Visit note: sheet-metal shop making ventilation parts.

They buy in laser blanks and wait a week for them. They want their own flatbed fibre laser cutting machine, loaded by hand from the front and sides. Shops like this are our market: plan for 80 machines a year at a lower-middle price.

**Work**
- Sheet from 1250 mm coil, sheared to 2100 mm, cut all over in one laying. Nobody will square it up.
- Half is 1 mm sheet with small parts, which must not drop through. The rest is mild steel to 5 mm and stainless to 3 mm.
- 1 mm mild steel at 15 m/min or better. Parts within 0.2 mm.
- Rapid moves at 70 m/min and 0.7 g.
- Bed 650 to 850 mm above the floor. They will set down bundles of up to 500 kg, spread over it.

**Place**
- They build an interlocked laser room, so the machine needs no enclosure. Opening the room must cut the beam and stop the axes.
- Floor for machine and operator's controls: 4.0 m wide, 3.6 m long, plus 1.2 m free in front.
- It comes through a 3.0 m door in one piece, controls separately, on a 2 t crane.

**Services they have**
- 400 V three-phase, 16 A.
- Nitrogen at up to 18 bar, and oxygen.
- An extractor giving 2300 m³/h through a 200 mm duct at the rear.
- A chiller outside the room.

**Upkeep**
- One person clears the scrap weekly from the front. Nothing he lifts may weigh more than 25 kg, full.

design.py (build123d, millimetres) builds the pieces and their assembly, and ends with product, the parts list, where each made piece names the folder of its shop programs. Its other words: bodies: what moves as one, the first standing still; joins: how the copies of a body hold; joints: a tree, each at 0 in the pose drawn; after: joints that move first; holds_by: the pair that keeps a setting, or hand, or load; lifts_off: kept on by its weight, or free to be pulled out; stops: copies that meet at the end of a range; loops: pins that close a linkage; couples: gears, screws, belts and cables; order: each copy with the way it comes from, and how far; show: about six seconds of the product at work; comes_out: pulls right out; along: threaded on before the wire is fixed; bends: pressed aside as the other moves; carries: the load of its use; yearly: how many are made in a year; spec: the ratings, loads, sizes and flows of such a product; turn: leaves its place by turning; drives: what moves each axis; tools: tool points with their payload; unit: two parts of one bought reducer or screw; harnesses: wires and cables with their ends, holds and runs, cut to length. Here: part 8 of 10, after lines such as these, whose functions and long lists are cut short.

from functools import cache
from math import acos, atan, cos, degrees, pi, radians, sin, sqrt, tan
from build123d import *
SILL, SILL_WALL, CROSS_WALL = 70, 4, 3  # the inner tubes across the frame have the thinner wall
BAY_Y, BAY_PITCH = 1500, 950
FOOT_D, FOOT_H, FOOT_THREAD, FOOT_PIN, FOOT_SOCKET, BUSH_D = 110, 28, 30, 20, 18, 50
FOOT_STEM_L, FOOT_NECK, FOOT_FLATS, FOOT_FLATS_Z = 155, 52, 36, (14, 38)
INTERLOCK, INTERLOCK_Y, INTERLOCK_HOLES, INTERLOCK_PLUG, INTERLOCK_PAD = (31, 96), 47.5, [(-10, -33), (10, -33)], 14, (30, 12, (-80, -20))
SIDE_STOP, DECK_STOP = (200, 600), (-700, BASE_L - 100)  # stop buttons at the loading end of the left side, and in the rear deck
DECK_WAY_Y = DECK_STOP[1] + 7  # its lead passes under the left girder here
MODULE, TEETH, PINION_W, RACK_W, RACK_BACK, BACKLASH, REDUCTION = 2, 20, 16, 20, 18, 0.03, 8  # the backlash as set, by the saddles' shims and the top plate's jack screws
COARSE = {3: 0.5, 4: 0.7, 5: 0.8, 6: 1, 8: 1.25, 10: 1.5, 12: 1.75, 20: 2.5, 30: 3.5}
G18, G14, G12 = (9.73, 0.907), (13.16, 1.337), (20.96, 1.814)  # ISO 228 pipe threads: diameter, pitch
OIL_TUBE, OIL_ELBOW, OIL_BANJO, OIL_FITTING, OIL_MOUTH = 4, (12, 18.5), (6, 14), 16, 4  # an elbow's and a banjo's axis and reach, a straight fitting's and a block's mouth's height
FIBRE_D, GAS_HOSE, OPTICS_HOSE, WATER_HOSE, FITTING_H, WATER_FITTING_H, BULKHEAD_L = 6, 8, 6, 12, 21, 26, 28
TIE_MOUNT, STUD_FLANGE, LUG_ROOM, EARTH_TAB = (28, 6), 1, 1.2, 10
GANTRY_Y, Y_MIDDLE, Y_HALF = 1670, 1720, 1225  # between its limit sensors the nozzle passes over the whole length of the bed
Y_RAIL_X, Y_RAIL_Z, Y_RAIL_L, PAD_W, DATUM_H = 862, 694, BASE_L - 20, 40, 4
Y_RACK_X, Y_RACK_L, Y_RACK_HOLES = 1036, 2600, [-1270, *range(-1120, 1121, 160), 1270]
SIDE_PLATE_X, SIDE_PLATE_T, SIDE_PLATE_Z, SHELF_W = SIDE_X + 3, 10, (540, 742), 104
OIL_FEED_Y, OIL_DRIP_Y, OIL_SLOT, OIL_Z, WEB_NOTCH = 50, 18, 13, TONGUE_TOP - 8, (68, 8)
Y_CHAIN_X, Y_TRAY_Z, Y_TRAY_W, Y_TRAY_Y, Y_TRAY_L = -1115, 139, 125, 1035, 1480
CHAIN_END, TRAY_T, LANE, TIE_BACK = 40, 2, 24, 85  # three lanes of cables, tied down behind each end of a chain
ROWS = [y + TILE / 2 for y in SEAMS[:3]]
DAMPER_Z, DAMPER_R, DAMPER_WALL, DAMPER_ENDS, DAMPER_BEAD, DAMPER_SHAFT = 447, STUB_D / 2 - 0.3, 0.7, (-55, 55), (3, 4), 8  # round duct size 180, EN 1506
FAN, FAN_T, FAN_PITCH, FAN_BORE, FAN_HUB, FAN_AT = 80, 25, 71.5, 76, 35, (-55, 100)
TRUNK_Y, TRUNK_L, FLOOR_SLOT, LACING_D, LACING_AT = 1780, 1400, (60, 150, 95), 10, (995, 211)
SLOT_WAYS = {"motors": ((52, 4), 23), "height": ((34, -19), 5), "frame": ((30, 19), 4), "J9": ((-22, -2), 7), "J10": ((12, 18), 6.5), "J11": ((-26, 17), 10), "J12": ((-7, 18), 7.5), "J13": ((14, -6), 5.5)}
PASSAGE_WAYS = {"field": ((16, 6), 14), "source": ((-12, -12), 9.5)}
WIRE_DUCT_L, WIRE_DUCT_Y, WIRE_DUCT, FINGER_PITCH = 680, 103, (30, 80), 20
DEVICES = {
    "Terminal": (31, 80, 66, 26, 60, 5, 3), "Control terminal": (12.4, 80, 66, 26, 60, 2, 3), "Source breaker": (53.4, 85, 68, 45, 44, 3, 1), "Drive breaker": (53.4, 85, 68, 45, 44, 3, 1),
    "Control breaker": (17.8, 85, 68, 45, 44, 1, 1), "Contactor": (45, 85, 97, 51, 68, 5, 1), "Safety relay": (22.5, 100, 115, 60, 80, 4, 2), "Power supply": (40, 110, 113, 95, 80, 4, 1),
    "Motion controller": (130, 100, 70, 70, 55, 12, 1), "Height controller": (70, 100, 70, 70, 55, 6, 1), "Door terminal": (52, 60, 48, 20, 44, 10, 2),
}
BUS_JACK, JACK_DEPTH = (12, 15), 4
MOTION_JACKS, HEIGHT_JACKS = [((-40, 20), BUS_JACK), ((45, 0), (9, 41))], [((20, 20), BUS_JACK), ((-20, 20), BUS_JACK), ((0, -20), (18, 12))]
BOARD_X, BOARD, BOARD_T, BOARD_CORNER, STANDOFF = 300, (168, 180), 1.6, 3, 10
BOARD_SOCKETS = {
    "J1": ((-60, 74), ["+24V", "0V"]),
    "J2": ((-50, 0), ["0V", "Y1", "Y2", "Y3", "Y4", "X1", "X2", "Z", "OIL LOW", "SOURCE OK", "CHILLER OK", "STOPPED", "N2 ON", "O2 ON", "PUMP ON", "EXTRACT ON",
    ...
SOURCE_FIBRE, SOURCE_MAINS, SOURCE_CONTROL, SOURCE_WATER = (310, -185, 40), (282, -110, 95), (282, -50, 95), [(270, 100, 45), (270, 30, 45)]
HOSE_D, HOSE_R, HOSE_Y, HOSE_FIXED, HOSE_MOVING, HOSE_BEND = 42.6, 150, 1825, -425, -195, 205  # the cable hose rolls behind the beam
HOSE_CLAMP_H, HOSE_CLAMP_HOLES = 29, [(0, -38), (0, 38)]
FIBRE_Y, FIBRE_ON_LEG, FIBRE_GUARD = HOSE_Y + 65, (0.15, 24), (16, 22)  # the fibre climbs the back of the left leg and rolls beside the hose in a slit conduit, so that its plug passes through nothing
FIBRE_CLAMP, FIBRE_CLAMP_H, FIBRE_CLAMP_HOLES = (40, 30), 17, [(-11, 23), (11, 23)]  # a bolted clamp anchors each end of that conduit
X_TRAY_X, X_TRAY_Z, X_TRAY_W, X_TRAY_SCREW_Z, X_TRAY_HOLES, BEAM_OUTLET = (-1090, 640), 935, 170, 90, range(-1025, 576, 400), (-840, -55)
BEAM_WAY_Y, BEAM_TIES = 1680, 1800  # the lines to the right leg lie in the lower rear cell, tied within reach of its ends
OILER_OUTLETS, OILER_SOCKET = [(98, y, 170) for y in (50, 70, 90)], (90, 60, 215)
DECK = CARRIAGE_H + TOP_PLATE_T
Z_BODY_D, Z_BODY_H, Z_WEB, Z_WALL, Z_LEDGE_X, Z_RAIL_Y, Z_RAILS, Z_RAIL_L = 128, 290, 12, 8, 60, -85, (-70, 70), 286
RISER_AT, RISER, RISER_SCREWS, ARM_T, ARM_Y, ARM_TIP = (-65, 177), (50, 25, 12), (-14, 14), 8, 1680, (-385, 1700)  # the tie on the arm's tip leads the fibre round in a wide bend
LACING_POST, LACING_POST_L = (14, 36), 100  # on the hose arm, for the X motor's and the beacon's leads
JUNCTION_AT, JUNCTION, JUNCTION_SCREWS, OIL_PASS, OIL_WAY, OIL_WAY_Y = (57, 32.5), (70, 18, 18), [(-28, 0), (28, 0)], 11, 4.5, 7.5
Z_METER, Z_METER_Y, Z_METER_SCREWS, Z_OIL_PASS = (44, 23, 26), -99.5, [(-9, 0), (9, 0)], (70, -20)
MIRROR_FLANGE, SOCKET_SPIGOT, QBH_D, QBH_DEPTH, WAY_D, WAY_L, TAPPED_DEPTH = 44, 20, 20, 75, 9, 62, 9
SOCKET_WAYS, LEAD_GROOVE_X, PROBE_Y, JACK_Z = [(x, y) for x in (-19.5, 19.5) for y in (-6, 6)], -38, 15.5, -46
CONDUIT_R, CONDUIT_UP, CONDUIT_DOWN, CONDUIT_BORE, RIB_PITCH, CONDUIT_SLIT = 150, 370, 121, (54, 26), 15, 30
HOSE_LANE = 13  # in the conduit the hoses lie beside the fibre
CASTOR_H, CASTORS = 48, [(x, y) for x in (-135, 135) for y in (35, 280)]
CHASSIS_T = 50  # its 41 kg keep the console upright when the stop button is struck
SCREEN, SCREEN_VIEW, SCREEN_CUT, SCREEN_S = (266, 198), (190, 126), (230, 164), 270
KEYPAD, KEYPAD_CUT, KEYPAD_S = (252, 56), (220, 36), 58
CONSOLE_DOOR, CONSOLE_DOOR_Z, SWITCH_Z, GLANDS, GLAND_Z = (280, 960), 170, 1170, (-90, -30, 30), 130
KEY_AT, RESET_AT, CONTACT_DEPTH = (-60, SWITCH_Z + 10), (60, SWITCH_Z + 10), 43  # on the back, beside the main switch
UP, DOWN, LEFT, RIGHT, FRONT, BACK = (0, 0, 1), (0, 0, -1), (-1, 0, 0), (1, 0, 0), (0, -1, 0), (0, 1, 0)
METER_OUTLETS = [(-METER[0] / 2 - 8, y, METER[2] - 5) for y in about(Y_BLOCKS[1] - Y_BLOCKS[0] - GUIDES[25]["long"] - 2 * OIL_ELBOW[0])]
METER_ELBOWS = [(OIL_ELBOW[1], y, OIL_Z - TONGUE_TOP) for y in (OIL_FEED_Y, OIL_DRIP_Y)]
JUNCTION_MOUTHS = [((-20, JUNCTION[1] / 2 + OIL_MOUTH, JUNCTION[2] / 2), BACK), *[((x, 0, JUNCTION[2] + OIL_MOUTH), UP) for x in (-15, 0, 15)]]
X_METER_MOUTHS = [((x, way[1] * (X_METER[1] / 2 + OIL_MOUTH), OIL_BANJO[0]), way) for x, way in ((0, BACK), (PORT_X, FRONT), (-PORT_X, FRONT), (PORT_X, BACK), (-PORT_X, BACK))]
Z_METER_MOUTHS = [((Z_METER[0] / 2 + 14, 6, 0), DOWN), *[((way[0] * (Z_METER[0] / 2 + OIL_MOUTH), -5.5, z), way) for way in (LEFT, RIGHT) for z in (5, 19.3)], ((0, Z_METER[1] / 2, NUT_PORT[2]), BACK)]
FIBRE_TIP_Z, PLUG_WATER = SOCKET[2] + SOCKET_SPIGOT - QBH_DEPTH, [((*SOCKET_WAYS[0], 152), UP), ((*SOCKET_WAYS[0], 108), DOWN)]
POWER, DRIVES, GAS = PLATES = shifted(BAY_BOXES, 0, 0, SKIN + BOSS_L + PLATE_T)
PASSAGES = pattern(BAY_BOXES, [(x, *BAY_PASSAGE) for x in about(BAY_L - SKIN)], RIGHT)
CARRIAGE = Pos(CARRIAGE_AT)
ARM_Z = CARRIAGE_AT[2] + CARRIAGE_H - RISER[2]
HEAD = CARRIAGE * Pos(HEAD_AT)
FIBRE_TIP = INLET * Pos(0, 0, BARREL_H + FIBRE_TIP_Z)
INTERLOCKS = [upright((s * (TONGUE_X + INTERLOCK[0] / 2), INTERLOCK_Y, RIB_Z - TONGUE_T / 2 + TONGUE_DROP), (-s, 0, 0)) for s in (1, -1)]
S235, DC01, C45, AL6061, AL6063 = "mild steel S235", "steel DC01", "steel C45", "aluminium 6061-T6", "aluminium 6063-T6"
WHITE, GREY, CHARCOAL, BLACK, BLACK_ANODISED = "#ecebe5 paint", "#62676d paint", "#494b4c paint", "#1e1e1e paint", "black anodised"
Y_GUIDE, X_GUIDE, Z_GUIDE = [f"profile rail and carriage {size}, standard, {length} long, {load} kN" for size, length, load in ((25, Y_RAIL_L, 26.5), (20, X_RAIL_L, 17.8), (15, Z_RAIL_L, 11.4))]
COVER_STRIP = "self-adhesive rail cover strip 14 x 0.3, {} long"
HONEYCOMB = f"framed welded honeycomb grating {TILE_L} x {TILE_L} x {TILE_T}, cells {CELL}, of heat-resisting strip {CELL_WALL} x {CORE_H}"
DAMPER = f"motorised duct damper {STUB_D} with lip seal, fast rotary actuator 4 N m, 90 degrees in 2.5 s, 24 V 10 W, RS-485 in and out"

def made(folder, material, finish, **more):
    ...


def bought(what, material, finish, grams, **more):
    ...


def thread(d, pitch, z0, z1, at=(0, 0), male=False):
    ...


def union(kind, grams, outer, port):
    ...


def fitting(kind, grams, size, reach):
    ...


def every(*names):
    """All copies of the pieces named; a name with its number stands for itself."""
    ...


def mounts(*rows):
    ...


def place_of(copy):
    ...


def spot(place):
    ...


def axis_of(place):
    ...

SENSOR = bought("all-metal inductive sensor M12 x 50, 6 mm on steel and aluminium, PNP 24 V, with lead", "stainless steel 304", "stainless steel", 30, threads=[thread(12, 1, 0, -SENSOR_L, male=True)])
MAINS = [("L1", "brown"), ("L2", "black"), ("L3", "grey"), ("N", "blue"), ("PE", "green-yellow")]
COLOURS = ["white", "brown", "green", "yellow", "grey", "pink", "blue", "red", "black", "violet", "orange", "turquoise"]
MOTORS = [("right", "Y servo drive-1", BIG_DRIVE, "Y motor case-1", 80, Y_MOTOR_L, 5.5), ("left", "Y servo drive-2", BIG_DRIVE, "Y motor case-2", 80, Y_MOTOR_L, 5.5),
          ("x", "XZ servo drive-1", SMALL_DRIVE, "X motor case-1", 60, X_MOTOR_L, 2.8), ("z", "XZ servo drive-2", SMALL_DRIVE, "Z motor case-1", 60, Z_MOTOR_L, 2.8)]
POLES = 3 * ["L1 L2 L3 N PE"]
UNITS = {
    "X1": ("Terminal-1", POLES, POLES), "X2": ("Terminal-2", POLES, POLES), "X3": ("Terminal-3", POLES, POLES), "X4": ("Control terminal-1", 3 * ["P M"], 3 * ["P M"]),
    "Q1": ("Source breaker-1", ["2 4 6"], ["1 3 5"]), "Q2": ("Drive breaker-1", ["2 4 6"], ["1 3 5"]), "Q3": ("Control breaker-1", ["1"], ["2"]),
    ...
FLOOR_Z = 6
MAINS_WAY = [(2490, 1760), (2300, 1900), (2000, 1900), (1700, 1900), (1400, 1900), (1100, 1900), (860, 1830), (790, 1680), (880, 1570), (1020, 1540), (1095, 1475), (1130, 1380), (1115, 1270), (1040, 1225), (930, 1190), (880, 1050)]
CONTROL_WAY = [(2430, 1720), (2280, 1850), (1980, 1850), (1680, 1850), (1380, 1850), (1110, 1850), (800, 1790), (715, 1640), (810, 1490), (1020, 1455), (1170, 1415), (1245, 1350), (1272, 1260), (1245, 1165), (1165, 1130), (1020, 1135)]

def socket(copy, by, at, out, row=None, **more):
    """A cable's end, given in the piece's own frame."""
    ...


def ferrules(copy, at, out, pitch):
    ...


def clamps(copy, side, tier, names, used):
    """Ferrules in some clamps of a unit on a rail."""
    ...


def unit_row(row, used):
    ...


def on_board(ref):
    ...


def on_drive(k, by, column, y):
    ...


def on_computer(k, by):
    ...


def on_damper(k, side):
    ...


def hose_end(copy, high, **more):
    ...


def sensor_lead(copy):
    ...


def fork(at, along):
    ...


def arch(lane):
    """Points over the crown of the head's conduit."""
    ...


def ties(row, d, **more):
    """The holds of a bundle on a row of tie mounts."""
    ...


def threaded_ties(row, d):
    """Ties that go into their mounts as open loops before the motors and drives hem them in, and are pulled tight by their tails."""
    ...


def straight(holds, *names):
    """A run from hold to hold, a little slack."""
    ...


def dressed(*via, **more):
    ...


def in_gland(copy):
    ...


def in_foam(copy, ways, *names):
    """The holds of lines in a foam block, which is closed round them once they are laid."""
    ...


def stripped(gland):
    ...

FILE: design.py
def board_cable(kind, ref, first, to, amps=0.1):
    """A cable from neighbouring pins of one of the board's sockets."""
    nets = BOARD_SOCKETS[ref][1][first - 1:][:int(kind.partition("x")[0])]
    colours = ["brown", "black", "blue"] if len(nets) == 3 else COLOURS
    return {"kind": kind, "from": ref, "to": to, "cores": [[net, str(first + k), str(k + 1), colours[k], amps] for k, net in enumerate(nets)]}


def line(name, after, kind, d, first, last, *via, **more):
    """One ready-made cable or hose."""
    return {"name": name, "after": after, "ends": {"a": first, "b": last}, "runs": [["a", *via, "b"]], "cables": [{"kind": kind, "d": d, "from": "a", "to": "b"}], **more}

def bay_harness():
    """The wires of the power bay in its two ducts, and on under the drive bay's roof to the drives, the board and the controllers."""
    def phases(net, first, pins, last, other, size, amps):
        return [[f"{net}L{k}", f"{first}.{a}", f"{last}.{b}", f"{size} mm2 black", amps] for k, (a, b) in enumerate(zip(pins, other), 1)]

    def control(amps, *rows, size=0.75):
        return [[*row, f"{size} mm2 {'white' if row[0] == '0V' else 'blue'}", amps] for row in rows]

    lines = ("L1", "L2", "L3")
    wires = [
        *phases("", "X1d", lines, "Q1d", "135", 2.5, 8), *phases("1", "Q1a", "246", "K1a", "135", 2.5, 8), *phases("2", "K1d", "246", "X2d", lines, 2.5, 8),
        *phases("", "X1e", lines, "Q2d", "135", 2.5, 5.6), *phases("3", "Q2a", "246", "K2a", "135", 1.5, 5.6), *phases("6", "K2d", "246", "K4d", "246", 1.5, 5.6),
        *[[f"4{pole}", f"K4a.{pin}", f"X3{row}.{pole}", "1.5 mm2 black", 5.6] for pin, row, pole in zip("135", "bca", lines)],
        ["L1", "X1a.L1", "Q3a.1", "2.5 mm2 black", 1], ["5L1", "Q3d.2", "G1d.L", "1.5 mm2 black", 1],
        ["N", "X1d.N", "G1d.N", "1.5 mm2 blue", 1], ["N", "X1e.N", "X3d.N", "2.5 mm2 blue", 5.6], ["0V>PE", "G1a.M2", "X2b.PE", "1.5 mm2 green-yellow"],
        *[["PE", first, last, "2.5 mm2 green-yellow"] for first, last in (("X1d.PE", "G1d.PE"), ("X1e.PE", "X3d.PE"), ("X1a.PE", "X2a.PE"), ("X2d.PE", "frame.1"))],
        *[[net, f"{row}.{pole}", f"{name}.{pin}", f"1.5 mm2 {colour}", amps * (pin < 3)] for (name, *_, amps), row, phase in zip(MOTORS, ("X3a", "X3b", "X3c", "X3e"), (*lines, "L3"))
          for pin, (net, pole, colour) in enumerate(((f"4{phase}", phase, "black"), ("N", "N", "blue"), ("PE", "PE", "green-yellow")), 1)],
        *control(5.5, ("+24V", "G1a.P1", "X4a.P"), ("0V", "G1a.M1", "X4a.M"), size=1.5), *control(4.5, ("+24V", "X4b.P", "J1.1"), ("0V", "X4b.M", "J1.2"), size=1.5),
        *control(0.25, ("+24V", "X4d.P", "K3d.A1"), ("0V", "X4d.M", "K3d.A2"), ("+24V", "X4c.P", "K3a.13"), ("+24V", "G1a.P2", "K3a.23"), ("+24V", "X4e.P", "K3e.41"),
                 ("COIL 1", "K3a.14", "K1a.A1"), ("COIL 2", "K3a.24", "K2a.A1"), ("0V", "K1d.A2", "X4e.M"), ("0V", "K2d.A2", "X4f.M"), ("COIL 1", "K1a.A1", "K4a.A1"), ("0V", "K2d.A2", "K4d.A2")),
        *control(0.05, ("FEEDBACK 1", "K3d.S33", "K1d.22"), ("FEEDBACK 2", "K1a.21", "K2a.21"), ("FEEDBACK 3", "K2d.22", "K4d.22"), ("REAR 12", "X5e.5", "K3b.S12"), ("REAR 22", "X5e.10", "K3b.S22"), *[
            (net, clamp, f"J4.{pin}") for pin, (net, clamp) in enumerate(zip(BOARD_SOCKETS["J4"][1], ("K3b.S11", "X5d.1", "K3b.S21", "X5d.6", "K4a.21", "K3d.S34", "K3e.33", "K3e.34", "K3e.42")), 1)], size=0.5),
        *control(0.5, *[(net, f"J5.{2 * k + pin}", f"{load}.{pin}") for k, load in enumerate(("fan 1", "fan 2", "brake", "height", "motion")) for pin, net in ((1, "+24V BAYS"), (2, "0V"))], size=0.5),
    ]
    used = {}
    for end, _, pin in (clamp.partition(".") for wire in wires for clamp in wire[1:3]):
        used.setdefault(end, []).append(pin)
    rows = {row: unit_row(row, pins) for row, pins in sorted(used.items()) if row[:2] in UNITS}
    plate = lambda *at: spot(POWER * Pos(*at))
    holds, runs = ties("riser", 12) | ties("roof", 18), []
    for row, end in rows.items():
        x, y, z = (POWER.inverse() * Pos(end["at"])).position
        gap, side = round((POWER.inverse() * place_of(end["on"])).position.X), 1 if y > 0 else -1
        node = f"{'upper' if y > 0 else 'lower'} {gap}"
        holds[node] = fork(plate(gap, side * WIRE_DUCT_Y, 35), BACK)
        runs.append(dressed(row, 0, plate(x, y + 18 * side, z), plate(gap, side * (WIRE_DUCT_Y - 22), min(z, 48)), node))
    for duct, name in zip(every("Wire duct"), ("lower", "upper")):
        runs.append(dressed(*straight(holds, *sorted((node for node in holds if node.startswith(name)), key=lambda node: holds[node]["at"][1])), **{"in": duct}))
    holds |= {"passage": fork(plate(415, 70, 46), BACK), "entry": fork((845, 1095, 402), (1, 1, 0)), "board": fork((880, 1700, 432), BACK)}
    ends = rows | {ref: on_board(ref) for ref in ("J1", "J4", "J5")} | {name: on_drive(k, "pluggable 5.08 3", -1, 18) for k, (name, *_) in enumerate(MOTORS)} | {
        "frame": socket("Earth stud-1", "ring M6", (0, 0, STUD_FLANGE), LEFT, UP),
        "brake": on_drive(3, "pluggable 3.81 2", 1, -17),
        "height": clamps("Height controller-1", 1, 0, "12", "12"), "motion": clamps("Motion controller-1", 1, 0, "12", "12"),
        **{f"fan {k}": socket(f"Fan frame-{k}", "lead", (0, -FAN / 2, FAN_T / 2), FRONT, RIGHT) for k in (1, 2)},
    }
    drops = {f"over {name}": name for name in ("right", "left", "x", "z", "brake", "height")}
    holds |= {drop: fork((985, ends[name]["at"][1], 448), BACK) for drop, name in drops.items()}
    runs += [
        dressed("frame", 0, [885, 780, 200], [860, 730, 202], [812, 730, 202], "lower 180"),
        dressed("fan 1", 0, [860, 128, 335], [875, 135, 360], [875, 140, 433], [812, 185, 433], "upper -265"),
        dressed("lower 320", 0, plate(375, -WIRE_DUCT_Y, 20), plate(375, -40, 12), "riser 1", 0, plate(375, 62, 14), plate(385, 70, 46), "passage"),
        dressed("upper 320", 0, plate(355, WIRE_DUCT_Y, 35), plate(390, 70, 46), "passage"),
        dressed("passage", 0, [823, 1075, 400], "entry", 0, [985, 1092, 448], "roof 1", cover="sleeve"),
        dressed("entry", 0, [860, 1079, 360], "fan 2"),
        dressed(*straight(holds, *sorted([*ties("roof", 0), *drops], key=lambda hold: holds[hold]["at"][1])), 0, [985, 1590, 448], [880, 1670, 432], "board", cover="sleeve"),
        *[dressed(drop, 0, [985, *ends[name]["at"][1:]] if name != "height" else [815, ends[name]["at"][1], 430], name, cover="sleeve") for drop, name in drops.items()],
        dressed("board", 0, [860, 1660, 425], [815, 1581, 420], "motion"),
        *[dressed("board", 0, [870, BAY_Y + BOARD_X + BOARD_SOCKETS[ref][0][0], 404], ref) for ref in ("J1", "J4", "J5")],
    ]
    return {"name": "Bays", "after": "Laser source-1", "ends": ends, "holds": holds, "runs": runs, "wires": wires}


def door_harness():
    """Both front doors' switches and the base's two stop buttons, in series on each channel of the safety relay."""
    beside_sensors = {name: hold | {"at": spot(Pos(hold["at"]) * Pos(0, 0, -6))} for name, hold in ties("left", 5).items()}
    holds = ties("lintel", 11) | ties("corner", 10) | ties("deck", 5) | ties("side stop", 5) | beside_sensors | {"passage": {"by": "Passage plug-1", "at": spot(PASSAGES[0]), "along": BACK}, "jamb": fork((800, 61, 390), RIGHT)}
    names, nets = ("right", "left", "side", "rear"), ("ROOM", "DOOR", "DOORS", "SIDE", "REAR")
    rows, poles = ("X5a", "X5b") * 2, [[str(k + step) for step in (1, 2, 6, 7)] for k in range(4)]
    plug = (0, -INTERLOCK[1] - INTERLOCK_PLUG, INTERLOCK[0] / 2)
    ends = {name: socket(f"Interlock switch-{k}", "M12 4", plug, FRONT, exit=axis_of(INTERLOCKS[k - 1])) for k, name in enumerate(names[:2], 1)} | {row: unit_row(row, poles[k] + poles[k + 2]) for k, row in enumerate(rows[:2])}
    ends |= {"side": socket("Sealed stop body-1", "lead", (0, -7.5, 6 - CONTACT_DEPTH), FRONT, RIGHT), "rear": socket("Sealed stop body-2", "lead", (0, 0, -CONTACT_DEPTH), DOWN, RIGHT, after="Stop nut-3")}
    cables = [{"kind": "4x0.34 cable", "from": name, "to": row, "cores": [[f"{nets[n + k % 2]} {12 + 10 * (k // 2)}", str(k + 1), pole, colour, 0.05] for k, (pole, colour) in enumerate(zip(poles[n], ("brown", "white", "blue", "black")))]}
              for n, (name, row) in enumerate(zip(names, rows))]
    runs = [dressed("rear", 0, [*DECK_STOP, 620], [-789, DECK_WAY_Y, 600], "deck 1", 0, [-789, DECK_WAY_Y, 450], [-1015, DECK_WAY_Y, 450], [-1007, DECK_WAY_Y, 489], *straight(holds, *list(beside_sensors)[::-1], "side stop 1"),
                    0, [-1007, 220, 495], [-1007, 220, 430], [-1007, 83, 430], "corner 1"),
            dressed("side", 0, [-1011, 200, 520], [-1007, 200, 430], [-1007, 83, 430], "corner 1"),
            dressed("corner 1", 0, [-900, 83, 430], [-780, 100, 430], [-770, 64, 485], "lintel 1"),
            dressed("left", 0, [-790, 61, 330], [-775, 61, 485], *straight(holds, *ties("lintel", 0)), 0, [760, 64, 485], [760, 61, 390], "jamb", 0, [830, 61, 390], "passage"),
            dressed("right", 0, [760, 48, 330], [760, 61, 390], "jamb"),
            *[dressed("passage", 0, [ends[row]["at"][0], 180, 405], [*ends[row]["at"][:2], 405], row) for row in rows[:2]]]
    return {"name": "Doors", "after": "Interlock screw-4", "ends": ends, "holds": holds, "runs": runs, "cables": cables}


def source_supply():
    holds = ties("source", 10) | in_foam("Passage seal-1", PASSAGE_WAYS, "source")
    cores = [[f"2{net}", net, str(pin), colour, 8] for pin, (net, colour) in enumerate(MAINS[:3], 1)] + [["PE", "PE", "4", "green-yellow", 0]]
    return {"name": "Source supply", "after": "Laser source-1", "holds": holds,
            "ends": {"X2c": unit_row("X2c", [core[1] for core in cores]), "source": socket("Laser source-1", "M23 6", SOURCE_MAINS, RIGHT)},
            "runs": [["X2c", 395, [838, 910, 385], [841, 985, 380], [841, 1065, 380], *straight(holds, "source 1", "source 2", "source 3"), 165, "source seal", 165,
                      *straight(holds, "source 4", "source 5", "source 6"), 325, [870, 2440, 400], [860, 2515, 310], "source"]],
            "cables": [{"kind": "4x2.5 cable", "from": "X2c", "to": "source", "cores": cores}]}


def y_sensor_runs(row, holds):
    """Down from the rack's ledge and along the girder to their fork."""
    way = sorted([*ties(row, 0), f"{row} fork"], key=lambda hold: holds[hold]["at"][1])
    drops = [[f"{row} {end}", 145, tie] for end, tie in zip(("front", "rear"), (way[0], way[-1]))]
    return [*drops, dressed(*straight(holds, *way))]


def field_harness():
    """From the board through the drive bay's rear passage: the right Y sensors, the source's control and the socket for the room."""
    holds = ties("field", 14) | ties("right", 6) | in_foam("Passage seal-1", PASSAGE_WAYS, "field") | {"right fork": fork((1012, 2190, 490), UP)}
    ends = {ref: on_board(ref) for ref in ("J6", "J7", "J8")} | {
        "right front": sensor_lead("Y sensor-1"), "right rear": sensor_lead("Y sensor-2"),
        "source": socket("Laser source-1", "M12 8", SOURCE_CONTROL, RIGHT), "room": socket("Room socket-1", "lead", (0, 0, -16), DOWN)}
    runs = [
        *[[ref, length, "field seal"] for ref, length in (("J6", 105), ("J7", 155), ("J8", 190))], {"via": ["field seal", 190, "field 1"], "cover": "braid"}, [*straight(holds, *ties("field", 0)), 323, "room"],
        ["field 2", 350, [905, 2510, 400], [860, 2578, 305], "source"], dressed("field 1", 0, [900, 2190, 452], [1012, 2190, 452], "right fork"), *y_sensor_runs("right", holds),
    ]
    cables = [board_cable("8x0.25 screened cable", "J6", 1, "room"), board_cable("8x0.25 screened cable", "J7", 1, "source"),
              board_cable("3x0.14 cable", "J8", 1, "right front"), board_cable("3x0.14 cable", "J8", 4, "right rear")]
    return {"name": "Field", "after": "Laser source-1", "ends": ends, "holds": holds, "runs": runs, "cables": cables}


def site_cable():
    holds = ties("site", 11) | {"gland": in_gland("Gland-3")}
    ends = {"site": {"by": "open", "at": [2320, 1740, FLOOR_Z], "out": [0.5, -0.87, 0]}, "strip": stripped("Gland-3"), "switch": ferrules("Switch block-1", (0, 29, -45), BACK, 10),
            "earth": socket("Earth stud-4", "ring M6", (0, 0, STUD_FLANGE), RIGHT, UP)}
    nets = [(net if net == "PE" else f"SITE {net}", colour, 13 * (net != "PE")) for net, colour in MAINS]
    return {"name": "Site cable", "after": "@console", "ends": ends, "holds": holds,
            "runs": [["site", 298, "gland", 46, "strip"], dressed("strip", 0, [2397, 1380, GLAND_Z], [2583, 1380, 190], *straight(holds, *ties("site", 0)), 0, [2583, 1380, 1140], [2500, 1440, 1228], [2427, 1440, 1228], "switch", cover="sleeve"),
                     dressed("earth", 0, [2460, 1370, CASTOR_H + CHASSIS_T + 4], [2583, 1370, 160], "site 1")],
            "cables": [{"kind": "5x2.5 mains cable", "from": "site", "to": "strip", "cores": [[net, str(k), str(k), colour, amps] for k, (net, colour, amps) in enumerate(nets, 1)]}],
            "wires": [[net, f"strip.{k}", f"switch.{k}", f"2.5 mm2 {colour}", amps] for k, (net, colour, amps) in enumerate(nets, 1)] + [["PE", "switch.5", "earth.1", "2.5 mm2 green-yellow"]]}


def link(name, kind, size, glands, length, way, cores, ends, holds, runs):
    """A cable on the floor between two glands; behind them its cores go on to their clamps. cores: (net, colour, amps, clamp in the console, clamp in the bay)."""
    return {"name": name, "after": "@console", "ends": ends | {"near": stripped(glands[0]), "far": stripped(glands[1])}, "holds": holds | {"out": in_gland(glands[0]), "in": in_gland(glands[1])},
            "runs": [["near", 46, "out", length, *[[x, y, FLOOR_Z] for x, y in way], "in", 46, "far"], *[dressed(*via, cover="sleeve") for via in runs]],
            "wires": [[net, *pair, f"{size} mm2 {colour}", amps] for k, (net, colour, amps, first, last) in enumerate(cores, 1) for pair in ((first, f"near.{k}"), (f"far.{k}", last))],
            "cables": [{"kind": kind, "from": "near", "to": "far", "cores": [[net, str(k), str(k), colour, amps] for k, (net, colour, amps, *_) in enumerate(cores, 1)]}]}


def mains_link():
    """The earth core has a loop at each end, so that it lets go last."""
    holds, poles = ties("mains", 11), POLES[0].split()
    cores = [(net, colour, 13, f"switch.{k}", f"X1f.{net}") for k, (net, colour) in enumerate(MAINS[:4], 1)] + [(*MAINS[4], 0, "switch earth.1", "X1f earth.PE")]
    ends = {"switch": ferrules("Switch block-1", (-5, -29, -45), FRONT, 10), "switch earth": ferrules("Switch block-1", (20, -29, -45), FRONT, 10), "X1f": unit_row("X1f", poles[:4]), "X1f earth": unit_row("X1f", poles[4:])}
    runs = [["near", 0, [2517, 1430, GLAND_Z], [2583, 1430, 200], *straight(holds, *holds), 0, [2583, 1430, 1095], [2432, 1440, 1095], "switch"], ["far", 0, [880, 910, 260], [835, 807, 275], "X1f"],
            ["mains 3", 0, [2583, 1430, 1075], [2500, 1435, 1075], [2460, 1440, 1040], [2407, 1440, 1040], "switch earth"], ["far", 0, [890, 910, 250], [915, 880, 275], [885, 822, 255], [835, 822, 275], "X1f earth"]]
    return link("Mains link", "5x2.5 cable", 2.5, ("Gland-1", "Gland-4"), 3440, MAINS_WAY, cores, ends, holds, runs)


def control_link():
    holds = ties("desk", 11) | threaded_ties("floor", 11) | {"buttons": fork((2335, 1375, 1180), RIGHT)}
    desk = [f"{end}.{pin}" for end, count in (("computer", 4), ("stop", 4), ("key", 2), ("reset", 2)) for pin in range(1, count + 1)]
    ends = {"computer": on_computer(0, "pluggable 5.08 4") | {"fitted_in_place": True}, "J3": on_board("J3"),
            **{name: ferrules(copy, (0, 0, -CONTACT_DEPTH), DOWN, 6) for name, copy in (("stop", "Stop body-1"), ("key", "Key switch-1"), ("reset", "Reset body-1"))}}
    runs = [["near", 0, [2457, 1415, GLAND_Z], [2270, 1390, 200], *straight(holds, *ties("desk", 0)), 0, [2270, 1390, 1160], [2285, 1375, 1180], "buttons"], ["desk 2", 0, [2280, 1390, 540], [2357, 1390, 540], "computer"],
            *[["buttons", 0, [x, 1375, z], name] for name in ("stop", "key", "reset") for x, _, z in [ends[name]["at"]]],
            ["far", 0, [880, 1140, 236], [880, 1215, 208], *straight(holds, *ties("floor", 0)), 0, [880, 1690, 208], [850, 1760, 256], "J3"]]
    cores = [(net, colour, 1.2 if k < 3 else 0.05, clamp, f"J3.{k}") for k, (net, colour, clamp) in enumerate(zip(BOARD_SOCKETS["J3"][1], COLOURS, desk), 1)]
    return link("Control link", "12x0.75 screened cable", 0.75, ("Gland-2", "Gland-5"), 3535, CONTROL_WAY, cores, ends, holds, runs)


def motor_harness():
    """All that crosses under the bed in the trunk: on through the Y chain, the left leg and the beam, through the X hose, and up the conduit to the head."""
    ends, cables = {ref: on_board(ref) for ref in ("J9", "J10", "J11", "J12", "J13")}, []
    for k, (name, _, _, motor, size, length, amps) in enumerate(MOTORS):
        power = [("U", "brown"), ("V", "black"), ("W", "grey"), ("PE", "green-yellow")] + [("BRAKE+", "red"), ("BRAKE-", "blue")] * (name == "z")
        encoder = [("5V", "red"), ("GND", "blue"), ("DATA+", "green"), ("DATA-", "yellow")]
        for kind, cores, section, load, plugs, place, z in (
            ("power", power, 1 if size == 80 else 0.75, amps, (f"pluggable 5.08 {len(power)}", f"Mini-Fit 2x{len(power) // 2}"), (-1, -30), -0.4 * length),
            ("encoder", encoder, 0.34, 0.2, ("pluggable 3.81 4", "Micro-Fit 2x2"), (1, -46), 30 - length),
        ):
            ends[f"{name} {kind} out"] = on_drive(k, plugs[0], *place)
            ends[f"{name} {kind}"] = socket(motor, plugs[1], (0, 0.65 * size, z), BACK, UP if name == "x" else RIGHT) | ({"exit": LEFT} if name == "x" else {})
            cables.append({"kind": f"{len(cores)}x{section} screened chain cable", "from": f"{name} {kind} out", "to": f"{name} {kind}",
                           "cores": [[net if net == "PE" else f"{name.upper()} {net}", str(pin), str(pin), colour, {"P": 0, "B": 0.4}.get(net[0], load)] for pin, (net, colour) in enumerate(cores, 1)]})
    ends |= {
        "left front": sensor_lead("Y sensor-4"), "left rear": sensor_lead("Y sensor-3"), "x left": sensor_lead("X sensor-1"), "x right": sensor_lead("X sensor-2"), "z home": sensor_lead("Z sensor-1"),
        "valves": socket("Gas valves-1", "M12 8", (80, 70, 28), RIGHT), "oiler": socket("Oiler-1", "M12 4", OILER_SOCKET, RIGHT),
        "lamp": ferrules("Emission lamp-1", (0, 0, -14), DOWN, 5), "beacon": ferrules("Beacon-1", (0, 0, -6.5), DOWN, 5),
        "height": socket("Height controller-1", "pluggable 3.81 4", (*HEIGHT_JACKS[2][0], DEVICES["Height controller"][2] - JACK_DEPTH), UP, RIGHT, keyed="coding pins"),
        "amplifier": socket("Height amplifier-1", "M8 4", (-14, -70, -21), FRONT, fitted_in_place=True),
        "frame": socket("Earth stud-2", "ring M6", (0, 0, STUD_FLANGE), FRONT, UP), "gantry": socket("Earth stud-3", "ring M6", (0, 0, STUD_FLANGE), BACK, UP),
        "dampers": on_damper(3, 1),
        "gas out": hose_end("Gas fitting-5", FITTING_H), "gas": hose_end("Head gas fitting-1", FITTING_H),
        **{f"chiller {k}": hose_end(f"Optics fitting-{k}", FITTING_H) for k in (1, 2)},
        "water 1": socket("Fibre plug-1", "fitting", *PLUG_WATER[0]), "water 2": hose_end("Head water fitting-2", OIL_FITTING),
        **{f"oil out {k}": socket("Oiler-1", "fitting", at, RIGHT) for k, at in enumerate(OILER_OUTLETS, 1)}, **{f"oil {k}": socket(f"Metering block-{k}", "fitting", METER_ELBOWS[0], RIGHT) for k in (1, 2)},
        "oil 3": socket("Oil junction-1", "fitting", *JUNCTION_MOUTHS[0]),
    }
    cables += [
        board_cable("3x0.14 cable", "J9", 1, "left front"), board_cable("3x0.14 cable", "J9", 4, "left rear"), board_cable("6x0.34 screened cable", "J10", 1, "valves", 0.4),
        board_cable("3x0.14 chain cable", "J11", 1, "x left"), board_cable("3x0.14 chain cable", "J11", 4, "x right"), board_cable("2x0.25 chain cable", "J11", 7, "lamp"),
        board_cable("4x0.34 chain cable", "J11", 9, "oiler", 0.8), board_cable("3x0.14 chain cable", "J12", 1, "z home"), board_cable("2x0.25 chain cable", "J12", 4, "beacon"),
        {"kind": "4x0.25 screened chain cable", "from": "height", "to": "amplifier", "cores": [[f"HEIGHT {net}", str(k), str(k), COLOURS[k - 1], 0.05] for k, net in enumerate(("24V", "GND", "A", "B"), 1)]},
        board_cable("4x0.34 screened cable", "J13", 1, "dampers", 0.9), {"kind": "PA12 hose 8x5", "d": GAS_HOSE, "from": "gas out", "to": "gas"},
        *[{"kind": "PU hose 6x4", "d": OPTICS_HOSE, "from": f"chiller {k}", "to": f"water {k}"} for k in (1, 2)], *[{"kind": "PA12 hose 4x2.5", "d": OIL_TUBE, "from": f"oil out {k}", "to": f"oil {k}"} for k in (1, 2, 3)],
    ]
    tie_y, (conduit_x, conduit_y, conduit_z) = GANTRY_Y + TIE_BACK, spot(place_of("Conduit-1"))
    holds = {
        **{f"{name} bar": {"tie": "Lacing bar-1", "at": [LACING_AT[0], spot(place_of(drive))[1] + 110, LACING_AT[1] + 11 + 1.8 * k], "along": BACK} for k, (name, drive, *_) in enumerate(MOTORS)},
        **ties("left", 6, after="Laser source-1"), **ties("sill", 35), **ties("rear", 14), **ties("optics", 11), **ties("post", 10), **ties("valves", 7), **ties("gas", GAS_HOSE), **ties("height", 6),
        **in_foam("Slot seal-1", SLOT_WAYS), **ties("dampers", 6),
        "slot": fork((775, TRUNK_Y, 140), LEFT), "right mouth": fork((690, TRUNK_Y, 147), LEFT), "left mouth": fork((-710, TRUNK_Y, 147), LEFT),
        "left fork": fork((-1012, 1850, 490), UP),
        "y fixed": {"tie": "Y tray-1", "at": [Y_CHAIN_X, tie_y, Y_TRAY_Z + 19], "along": FRONT},
        "y moving": {"tie": "Saddle shelf-2", "at": [Y_CHAIN_X, tie_y, SIDE_PLATE_Z[0] - 19], "along": FRONT},
        **ties("leg", 32), **threaded_ties("right leg", 14), **threaded_ties("leg oil", OIL_TUBE), **ties("drum oil", OIL_TUBE), **ties("cell", 17), **ties("lamp", 5, after="Beam post-2"), **ties("tray", 30),
        **ties("hood", 14, after="Hose arm-1"), **ties("home", 4),
        "beam": fork((-1050, BEAM_WAY_Y, 1078), RIGHT), "beam end": fork((1030, BEAM_WAY_Y, 1040), RIGHT), "inlet": fork((1095, 1775, 1050), BACK),
        **{name: {"by": copy, "at": spot(place_of(copy) * Pos(0, 0, HOSE_CLAMP_H)), "along": RIGHT} for name, copy in zip(("x fixed", "x moving"), every("Hose clamp"))},
        "spur": {"tie": "Hose arm-1", "at": [*ARM_TIP, ARM_Z + 14], "along": FRONT},
        **{f"arm {k}": {"tie": "Hose arm-1", "at": [x, ARM_Y, ARM_Z + 10], "along": RIGHT} for k, x in ((1, HOSE_MOVING), (2, -75))},
        "x leads": {"tie": "Lacing post-1", "at": spot(place_of("Lacing post-1") * Pos(10, 5, LACING_POST_L - 12)), "along": [0.15, -0.45, 0.9]},
        "conduit": {"tie": "Conduit-1", "at": [conduit_x + HOSE_LANE, conduit_y + 2 * CONDUIT_R - 4, conduit_z + CONDUIT_UP], "along": UP}, "head": fork((conduit_x + HOSE_LANE, conduit_y, conduit_z + 250), UP),
    }
    loop = [[HOSE_BEND + out * HOSE_R, HOSE_Y, X_TRAY_Z + HOSE_CLAMP_H + up * HOSE_R] for out, up in ((0, 0), (1, 1), (0, 2))]
    down = lambda k: [[conduit_x + SOCKET_WAYS[k][0], conduit_y + SOCKET_WAYS[k][1], conduit_z + z] for z in (165, 120, 20, -35)]
    to_sensor = lambda side: [[side * x, y, 1088] for x, y in ((965, 1635), (940, 1600), (885, 1600))]
    braided = lambda *via: {"via": list(via), "cover": "braid"}
    runs = [
        # In the base
        *[[f"{name} {kind} out", length, f"{name} bar"] for name, *_ in MOTORS for kind, length in (("power", 190), ("encoder", 150))],
        ["right bar", 101, "left bar", 91, "x bar", 71, "z bar"],
        ["height", 195, "height 1", 195, [900, 1735, 255], "height seal"],
        braided("z bar", 325, [975, 1690, 250], [925, 1765, 270], "motors seal", 165, "slot", 86, "right mouth", 1400, "left mouth", 345, "sill 1", 210, "y fixed"),
        *[[ref, length, f"{ref} seal"] for ref, length in (("J9", 115), ("J10", 135), ("J11", 88), ("J12", 140), ("J13", 135))], dressed("frame", 0, [930, 1840, 200], [900, 1815, 235], [885, 1799, 235], "frame seal"),
        *[[f"{name} seal", length, "slot"] for name, length in (("height", 150), ("frame", 145), ("J9", 90), ("J10", 125), ("J11", 90), ("J12", 110), ("J13", 125))],
        ["rear 2", 450, *straight(holds, *ties("dampers", 0)), 460, [122, 2301, 215], [112, 2400, 360], "dampers"],
        *[[f"chiller {k}", length, "optics 1"] for k, length in ((1, 430), (2, 398))], [*straight(holds, "optics 1", "optics 2"), 375, "rear 1"],
        braided("rear 1", 400, "rear 2", 320, [830, 1830, 125], "right mouth"),
        ["left mouth", 365, "post 1"], ["post 1", 425, [-900, 1910, 410], [-835, 1960, 395], [-825, 2015, 390], "valves 1", 160, "valves"], ["post 1", 210, "left fork"], *y_sensor_runs("left", holds),
        ["gas out", 185, "gas 1", 390, [-880, 2150, 245], [-880, 2090, 196], [-885, 2050, 120], "gas 2", 165, "sill 1"],
        # On the gantry
        {"via": ["y fixed", 2082, "y moving"], "chain": True},  # the lines lie loose, side by side in three lanes
        braided("y moving", 870, [-1135, 1850, 505], [-1205, 1885, 440], [-1275, 1825, 385], [-1298, 1730, 390], [-1288, 1672, 455], [-1270, 1670, 525], [-1232, 1732, 635], "leg 1", 152, "leg 2",
                280, [-1165, 1670, 975], [-1130, 1672, 1050], "beam"),
        ["leg 1", 170, "left power"], ["leg 1", 185, "left encoder"], ["leg 1", 100, "gantry"], ["leg 2", 150, "leg oil 2", 125, [-1195, 1618, 705], "drum oil 2", 174, [-1060, 1620, OIL_Z], "oil 2"],
        ["beam", 275, *to_sensor(-1), "x left"],
        braided("beam", 168, "cell 1", BEAM_TIES + 1, "cell 2", 135, "beam end", 285, [1125, 1670, 1040], [1162, 1670, 985], "right leg 1"),
        ["beam end", 275, *to_sensor(1), "x right"], ["beam end", 330, [969, 1635, 1088], [965, 1530, 1088], "lamp 1", 145, "lamp"],
        ["beam end", 125, "inlet"], ["inlet", 145, "oiler"], ["inlet", 110, "oil out 1"], ["inlet", 120, "oil out 2"], ["inlet", 135, "oil out 3"],
        ["right leg 1", 150, "right power"], ["right leg 1", 175, "right encoder"], ["right leg 1", 135, "leg oil 1", 125, [1195, 1722, 705], "drum oil 1", 174, [1060, 1720, OIL_Z], "oil 1"],
        braided("beam", 560, [-920, 1700, 1062], [-840, 1757, 1050], [-750, 1818, 1015], "tray 1", 146, "x fixed"),
        # On the carriage and the head
        {"via": ["x fixed", round(2 * HOSE_BEND - HOSE_FIXED - HOSE_MOVING + pi * HOSE_R), *loop, "x moving"], "cover": "conduit 32"},
        braided("x moving", 260, "spur", 230, [-325, 1645, ARM_Z + 12], *straight(holds, "arm 1", "arm 2"), 225, [0, 1660, 1272], "hood 1"),
        ["arm 2", 120, [-30, 1678, 1268], "x leads"], ["x leads", 130, "x power"], ["x leads", 150, "x encoder"], ["x leads", 175, [40, 1622, 1375], "beacon"],
        ["hood 1", 114, "z power"], ["hood 1", 146, "z encoder"], ["hood 1", 110, "oil 3"], ["hood 1", 175, "home 1", 145, [-10, 1345, 1360], "z home"],
        braided("spur", 625, [-275, 1595, 1262], [-110, 1585, 1285], [conduit_x + HOSE_LANE, 1560, 1420], "conduit", 610, *arch(HOSE_LANE), "head"),
        ["head", 165, "water 1"], ["head", 405, *down(1), "water 2"], ["head", 386, *down(3), "gas"],
        ["head", 600, *down(2), [-4, 1256, 1044], [25, 1256, 1021], [46, 1256, 1054], "amplifier"],
    ]
    return {"name": "Motors", "after": "Z slide-1", "ends": ends, "holds": holds, "runs": runs, "cables": cables, "wires": [["PE", "frame.1", "gantry.1", "4 mm2 flex green-yellow"]]}


def fibre_harness():
    """The source's own lead, laid in from the side: on hook-and-loop ties, in the outer lane of the chain, whose lids open, and in a slit conduit that is closed round it and clamped at both ends.
    Only the head's conduit is slid over its plug, held straight."""
    lane, tie_y, bore = Y_CHAIN_X - LANE, GANTRY_Y + TIE_BACK, FIBRE_GUARD[0]
    holds = {
        **ties("fibre", FIBRE_D + 2), **ties("fibre leg", FIBRE_D + 2), **ties("fibre rise", FIBRE_D + 2),
        **{name: {"by": copy, "at": spot(place_of(copy) * Pos(0, 0, FIBRE_CLAMP_H)), "along": RIGHT} for name, copy in zip(("x fixed", "x moving"), every("Fibre clamp"))},
        "y fixed": {"tie": "Y tray-1", "at": [lane, tie_y, Y_TRAY_Z + 4], "along": FRONT},
        "y moving": {"tie": "Saddle shelf-2", "at": [lane, tie_y, SIDE_PLATE_Z[0] - 4], "along": FRONT},
        "spur": {"tie": "Hose arm-1", "at": [ARM_TIP[0] - 20, ARM_TIP[1], ARM_Z + 5], "along": FRONT},
        "conduit": {"tie": "Conduit-1", "at": spot(place_of("Conduit-1") * Pos(0, 2 * CONDUIT_R - 8, CONDUIT_UP)), "along": UP},
    }
    r = (ARM_Z - X_TRAY_Z) / 2
    loop = [[HOSE_BEND + out * r, FIBRE_Y, X_TRAY_Z + FIBRE_CLAMP_H + up * r] for out, up in ((0, 0), (1, 1), (0, 2))]
    wrapped = lambda *via: {"via": list(via), "cover": "spiral"}
    runs = [
        ["source", 235, "fibre 1", 525, *straight(holds, *[f"fibre {k}" for k in range(2, 6)])], wrapped("fibre 5", 535, [-740, 2010, 112], "fibre 6", 250, "y fixed"),
        {"via": ["y fixed", 2097, "y moving"], "chain": True},
        wrapped("y moving", 330, [-1165, 1885, 620], "fibre leg 1", 605, [-1150, 1830, 900], [-1060, 1870, 1000], *straight(holds, "fibre rise 1", "x fixed")),
        {"via": ["x fixed", round(2 * HOSE_BEND - HOSE_FIXED - HOSE_MOVING + pi * r), *loop, "x moving"], "cover": f"slit conduit {bore}"},
        wrapped("x moving", 325, "spur", 628, [-285, 1578, 1275], [-125, 1575, 1303], "conduit"), ["conduit", 725, *arch(0), "plug"],
    ]
    return {"name": "Fibre", "after": "Z slide-1", "holds": holds, "runs": runs, "ends": {"source": socket("Laser source-1", "lead", SOURCE_FIBRE, RIGHT), "plug": socket("Fibre plug-1", "lead", (0, 0, 190), UP)},
            "cables": [{"kind": "armoured delivery fibre, 50 um core", "d": FIBRE_D, "from": "source", "to": "plug"}]}


def earth_straps():
    """From the frame to each cover that has mains behind it."""
    tab = lambda k: socket(f"Earth tab-{k}", "spade 6.3", (0, 0, EARTH_TAB), UP, RIGHT)
    straps = [("Power panel", "Laser source-1", 1, 3, 260), ("Drive panel", "Laser source-1", 2, 4, 260), ("Console door", "@console", 5, 6, 230)]
    return [{"name": f"{name} strap", "after": after, "ends": {"frame": tab(first), "cover": tab(last)}, "runs": [["frame", length, "cover"]], "wires": [["PE", "frame.1", "cover.1", "2.5 mm2 flex green-yellow"]]}
            for name, after, first, last, length in straps]

def short_lines():
    """The bus from unit to unit, and the leads and hoses that stay on one body."""
    jack = lambda name, at: socket(f"{name}-1", "RJ45", (*at, DEVICES[name][2] - JACK_DEPTH), UP, BACK)
    bus = [jack("Motion controller", MOTION_JACKS[0][0]), *[jack("Height controller", at) for at, _ in HEIGHT_JACKS[:2]], *[on_drive(k, "RJ45", 1, y) for k in (3, 2, 1, 0) for y in (29, 7)]]
    ribbon = socket("Motion controller-1", "IDC 2x13", (*MOTION_JACKS[1][0], DEVICES["Motion controller"][2]), UP, BACK, exit=BACK)
    return [
        *[line(f"Bus {k + 1}", "Laser source-1", "Cat6 patch cable", 4, *bus[2 * k:2 * k + 2], length) for k, length in enumerate((85, 165, 105, 120, 135))],
        *[line(f"Damper link {k}", f"Damper case-{k + 1}", "4x0.34 screened cable", 5.7, on_damper(k, 1), on_damper(k + 1, 0), 665, [104, ROWS[k] - 40, DAMPER_Z - 5]) for k in (1, 2)],
        {"name": "Ribbon", "after": "Laser source-1", "ends": {"a": ribbon, "b": on_board("J2") | {"exit": FRONT}}, "runs": [["a", 100, "b"]], "cables": [{"kind": "ribbon 26-way", "from": "a", "to": "b", "amps": 0.2}]},
        line("Keypad lead", "@console", "USB cable", 3.5, socket("Keypad-1", "lead", (60, KEYPAD_CUT[1] / 2 - 1, -9), BACK), socket("Screen case-1", "USB-A", (60, 1 - SCREEN_CUT[1] / 2, -25), FRONT, RIGHT), 95),
        line("Screen lead", "@console", "USB cable", 4.5, on_computer(1, "USB-C"), socket("Screen case-1", "USB-C", (95, 1 - SCREEN_CUT[1] / 2, -35), FRONT, RIGHT),
             245, [2530, 1395, 590], "screen 1", 141, "screen 2", 185, holds=ties("screen", 4.5)),
        line("Sensor lead", "Nozzle-1", "coax RG316", 2.5, socket("Sensor jack-1", "SMA", (0, 0, 8), UP, exit=LEFT), socket("Height amplifier-1", "SMA", (14, -70, -21), FRONT), 95, "groove", 340,
             *[spot(HEAD * Pos(at)) for at in ((LEAD_GROOVE_X, 45, 70), (LEAD_GROOVE_X, 25, 92), (-15, 12, 88), (14, 0, 110))],
             holds={"groove": {"by": "glue", "on": "Mirror block-1", "at": spot(HEAD * Pos(LEAD_GROOVE_X, 43.5, 30)), "along": UP}}),
        line("Plug water", "Fibre plug-1", "PU hose 6x4", OPTICS_HOSE, socket("Fibre plug-1", "fitting", *PLUG_WATER[1]), hose_end("Head water fitting-1", OIL_FITTING), 188,
             *[spot(FIBRE_TIP * Pos(*SOCKET_WAYS[0], z)) for z in (QBH_DEPTH, 20)]),
        *[line(f"{gas} hose", "Gas fitting-5", "PA12 hose 8x5", GAS_HOSE, hose_end(f"Gas fitting-{k}", FITTING_H), hose_end(f"Gas fitting-{k + 2}", FITTING_H), length, [-860 + 20 * k, 3035, 390], [-860 + 20 * k, 2885, 390], [-860 + 20 * k, 2650, 240])
          for k, gas, length in ((1, "Nitrogen", 680), (2, "Oxygen", 730))],
        *[line(f"Water {way}", "Water fitting-3", "PU hose 12x8", WATER_HOSE, hose_end(f"Water fitting-{k}", WATER_FITTING_H), hose_end(f"Water fitting-{k + 2}", WATER_FITTING_H), length)
          for k, way, length in ((1, "in", 425), (2, "out", 515))],
    ]


def oil_lines():
    """From the metering blocks to guides, pinions and the ball nut."""
    hose = lambda to, after, *rest, **more: line(f"Oil to {to}", after, "PA12 hose 4x2.5", OIL_TUBE, *rest, **more)
    mouth = lambda copy, shape: socket(copy, "fitting", (shape[1], 0, shape[0]), RIGHT)
    plain = lambda k: hose_end(f"Oil fitting-{k}", OIL_FITTING)
    junction, x_block, z_block = [[socket(f"{name}-1", "fitting", *port) for port in ports] for name, ports in (("Oil junction", JUNCTION_MOUTHS), ("X metering block", X_METER_MOUTHS), ("Z metering block", Z_METER_MOUTHS))]
    loop = [spot(CARRIAGE * Pos(at)) for at in ((70, 5, 330), (*Z_OIL_PASS, Z_BODY_H), (55, -55, 85))]
    return [
        *[hose(f"block {k + 1}", f"Oil elbow-{k + 1}", socket(f"Metering block-{k // 2 + 1}", "fitting", METER_OUTLETS[k % 2], LEFT), mouth(f"Oil elbow-{k + 1}", OIL_ELBOW), 61) for k in range(4)],
        *[hose(f"pinion {k}", f"Metering block-{k}", socket(f"Metering block-{k}", "fitting", METER_ELBOWS[1], RIGHT), plain(k), 27) for k in (1, 2)],
        hose("slider", "@slider", junction[1] | {"after": "Oil junction-1"}, plain(4), 135, spot(CARRIAGE * Pos(0, JUNCTION_AT[1], DECK + 25))), hose("pinion 3", "Oil junction-1", junction[2], plain(3), 80),
        hose("X guides", "X metering block-1", mouth("X banjo-1", OIL_BANJO), x_block[0], 64),
        *[hose(f"X block {k}", f"@x block {k}", x_block[k], mouth(f"X banjo-{k + 1}", OIL_BANJO), 15) for k in range(1, 5)],
        hose("Z guides", mounts("z oil")[0], junction[3] | {"after": "@z top"}, z_block[0] | {"after": "@z screw"}, 205, *loop[:2], "z oil 1", 255, loop[2], holds=ties("z oil", OIL_TUBE)),
        *[hose(f"Z block {k}", "@z screw", z_block[k], mouth(f"Z banjo-{k}", OIL_BANJO), 30 + k % 2) for k in range(1, 5)],
        hose("ball nut", "Z metering block-1", z_block[5], plain(5), 15),
    ]


product = {
    "name": "Open flatbed fibre laser cutter",
    "yearly": 80,
    # Cut sheet goes through a deburring brush, which rounds its edges 0.3, before it is folded and coated
    "pieces": {
        "Side sill": made("side_sill", S235, WHITE),
        "Chain sill": made("chain_sill", S235, WHITE),
        "End sill": made("end_sill", S235, WHITE),
        "Floor tie": made("floor_tie", S235, WHITE),
        "Foot bush": made("foot_bush", S235, WHITE, threads=[thread(FOOT_THREAD, COARSE[FOOT_THREAD], 0, SILL)]),
        "Post": made("post", S235, WHITE),
        "Mullion": made("mullion", S235, WHITE),
        "Girder": made("girder", S235, BLACK),
        "Lintel": made("lintel", S235, WHITE),
        "Stay boss": made("stay_boss", S235, WHITE),
        "Interlock pad": made("interlock_pad", S235, WHITE),
        "Lifting boss": made("lifting_boss", S235, BLACK),
        "Small boss": made("small_boss", S235, WHITE),
        "Tray boss": made("tray_boss", S235, WHITE),
        "Skin boss": made("skin_boss", S235, WHITE),
        "Cross member": made("cross_member", S235, BLACK),
        "Rail pad": made("rail_pad", S235, "ground steel"),
        "Rack ledge": made("rack_ledge", S235, BLACK),
        "Stop post": made("stop_post", S235, BLACK),
        "Runner": made("runner", S235, BLACK),
        "Keeper": made("keeper", S235, WHITE),
        "Source shelf": made("source_shelf", S235, WHITE),
        "Duct saddle": made("duct_saddle", S235, BLACK),
        "Fume duct": made("fume_duct", S235, BLACK),
        "Duct cap": made("duct_cap", DC01, BLACK),
        # The hoppers' sheet stays bare, as the beam would burn its paint
        "Hopper": made("hopper", DC01, "steel"),
        "Source hopper": made("source_hopper", DC01, "steel"),
        "Hopper end": made("hopper_end", DC01, "steel"),
        "Source hopper end": made("source_hopper_end", DC01, "steel"),
        "Hopper chute": made("hopper_chute", DC01, "steel"),
        "Drawer roof": made("drawer_roof", S235, BLACK),
        "Runner flare": made("runner_flare", S235, BLACK),
        "Duct stub": made("duct_stub", S235, BLACK),
        "Bay box": made("bay_box", DC01, WHITE),
        "Bay roof": made("bay_roof", DC01, WHITE),
        "Bay floor": made("bay_floor", DC01, WHITE),
        "Drive bay floor": made("drive_bay_floor", DC01, WHITE),
        "Lacing bar": made("lacing_bar", S235, WHITE),
        "Cable trunk": made("cable_trunk", S235, WHITE),
        "Plate boss": made("plate_boss", S235, WHITE),
        "Bed side": made("bed_side", S235, BLACK),
        "Bed front": made("bed_front", S235, CHARCOAL),
        "Bed end": made("bed_end", S235, CHARCOAL),
        "Cross bearer": made("cross_bearer", S235, BLACK),
        "Slat comb": made("slat_comb", S235, BLACK),
        "Slat": made("slat", S235, "blackened steel"),
        "Slag cap": made("slag_cap", DC01, "blackened steel"),
        "Hopper liner": bought("ceramic fibre board 6 thick, 1260 C, cut to size", "ceramic fibre board", "light grey", 1010),
        "Damper case": bought(DAMPER, "galvanised steel", "zinc steel", 1350),
        "Damper blade": bought(DAMPER, "galvanised steel", "zinc steel", 350),
        "Zone lid": made("zone_lid", DC01, "blackened steel"),
        "Spark hood": made("spark_hood", DC01, "blackened steel"),
        "Side rim": made("side_rim", S235, BLACK),
        "End rim": made("end_rim", S235, CHARCOAL),
        "Right skin": made("right_skin", DC01, WHITE),
        "Left skin": made("left_skin", DC01, WHITE),
        "Front skin": made("front_skin", DC01, WHITE),
        "Rear skin": made("rear_skin", DC01, WHITE),
        "Pivot lug": made("pivot_lug", S235, WHITE),
        "Earth stud": bought("weld stud M6 x 12, ISO 13918 PT, steel 4.8, copper plated", S235, "copper", 2.5, threads=[thread(6, 1, 2, 12, male=True)]),
        "Earth tab": bought("weld-on earth tab 6.3 x 0.8, steel, copper plated", S235, "copper", 0.7),
        "Foot disc": made("foot_disc", C45, "nickel"),
        "Foot plate": made("foot_plate", S235, "nickel"),
        "Foot stem": made("foot_stem", C45, "nickel", threads=[thread(FOOT_THREAD, COARSE[FOOT_THREAD], FOOT_NECK, FOOT_STEM_L, male=True)]),
        "Foot nut": {"bought": "ISO4035 M30"},
        "Y rail": bought(Y_GUIDE, "bearing steel", "ground steel", 10050),
        "Y rail screw": {"bought": "ISO4762 M6x25"},
        "Y rail strip": bought(COVER_STRIP.format(Y_RAIL_L), "stainless steel 304", "stainless steel", 105),
        "Y rack": bought(f"rack module 2, 20 x 20 x {Y_RACK_L}, hardened and ground", "steel C45", "blackened steel", 7260, threads=[thread(6, 1, -RACK_BACK, 12 - RACK_BACK, (x, 0)) for x in Y_RACK_HOLES]),
        "Y rack screw": {"bought": "ISO4762 M6x30"},
        "Rack pin": {"bought": "ISO2338 6x30"},
        "Y sensor": SENSOR,
        "Sensor nut": {"bought": "ISO4035 M12x1"},
        "Slot brush": bought("self-adhesive strip brush, back 2.6 x 10, white bristles 0.15 x 54, cut to length", "pa6 v0", "#ecebe5 plastic", 230, flexible=True),
        "Sight plug": bought("oval blanking plug 76 x 22 with a self-adhesive rim", "rubber EPDM", "black rubber", 6),
        "Side cap": made("side_cap", DC01, WHITE),
        "Cap end": made("cap_end", S235, WHITE),
        "Spatter strip": made("spatter_strip", DC01, CHARCOAL),
        "Cap screw": {"bought": "ISO7380 M8x16"},
        "Skin screw": {"bought": "ISO7380 M8x16", "finish": "blackened steel"},
        "Side panel": made("side_panel", DC01, GREY),
        "Panel hook": made("panel_hook", S235, GREY),
        "Filter mat": bought("filter mat 296 x 92 x 10, self-adhesive edge", "foam", "black foam", 8),
        "Panel nut": {"bought": "CLINCH M5"},
        "Panel screw": {"bought": "ISO4762 M5x75"},
        "Apron": made("apron", DC01, CHARCOAL),
        "Rear deck": made("rear_deck", DC01, CHARCOAL),
        "Deck screw": {"bought": "ISO7380 M5x10", "finish": "blackened steel"},
        "Honeycomb": bought(HONEYCOMB, "stainless steel 310", "#737373 paint", 8500),
        "Honeycomb rim": bought(HONEYCOMB, "stainless steel 310", "stainless steel", 1880),
        "Clamp screw": {"bought": "ISO7380 M6x16"},
        "Y tray": made("y_tray", DC01, WHITE),
        "Tray screw": {"bought": "ISO7380 M6x12"},
        "Y chain": bought(f"drag chain 35 x 75 inside, R 175, travel {2 * Y_HALF}", "pa6 glass filled", "black plastic", 3080),
        "Y chain screw": {"bought": "ISO4762 M6x60"},
        "Tray nut": {"bought": "ISO7040 M6"},
        "Gas port": union("G1/4, 40 bar", 70, 20, G14),
        "Optics port": union("G1/4, 16 bar", 70, 20, G14),
        "Gas port nut": {"bought": "ISO4035 M20x1.5"},
        "Water port": union("G1/2, 16 bar", 120, 30, G12),
        "Water port nut": {"bought": "ISO4035 M30x1.5"},
        "Gas fitting": fitting("fitting G1/4 for tube 8, all metal, oil-free, 30 bar", 20, G14, 7),
        "Optics fitting": fitting("fitting G1/4 for tube 6", 18, G14, 7),
        "Water fitting": fitting("fitting G1/2 for tube 12", 45, G12, 10),
        "Room socket": bought("M12 panel socket, 8 poles, 30 V 2 A, thread M16 x 1.5", "brass, nickel plated", "nickel", 22, threads=[thread(16, 1.5, 0, -12, male=True)]),
        "Socket nut": bought("locknut M16 x 1.5", "brass", "nickel", 3, threads=[thread(16, 1.5, 0, 3)]),
        "Tie mount": bought("self-adhesive cable tie mount 28 x 28", "pa6", "black plastic", 2),
        "Tie saddle": bought("weld-on cable tie saddle 28 x 12, steel", S235, "steel", 7),
        "Line guard": made("line_guard", DC01, WHITE),
        "Right door": made("right_door", DC01, GREY),
        "Left door": made("left_door", DC01, GREY),
        "Console door": made("console_door", DC01, WHITE),
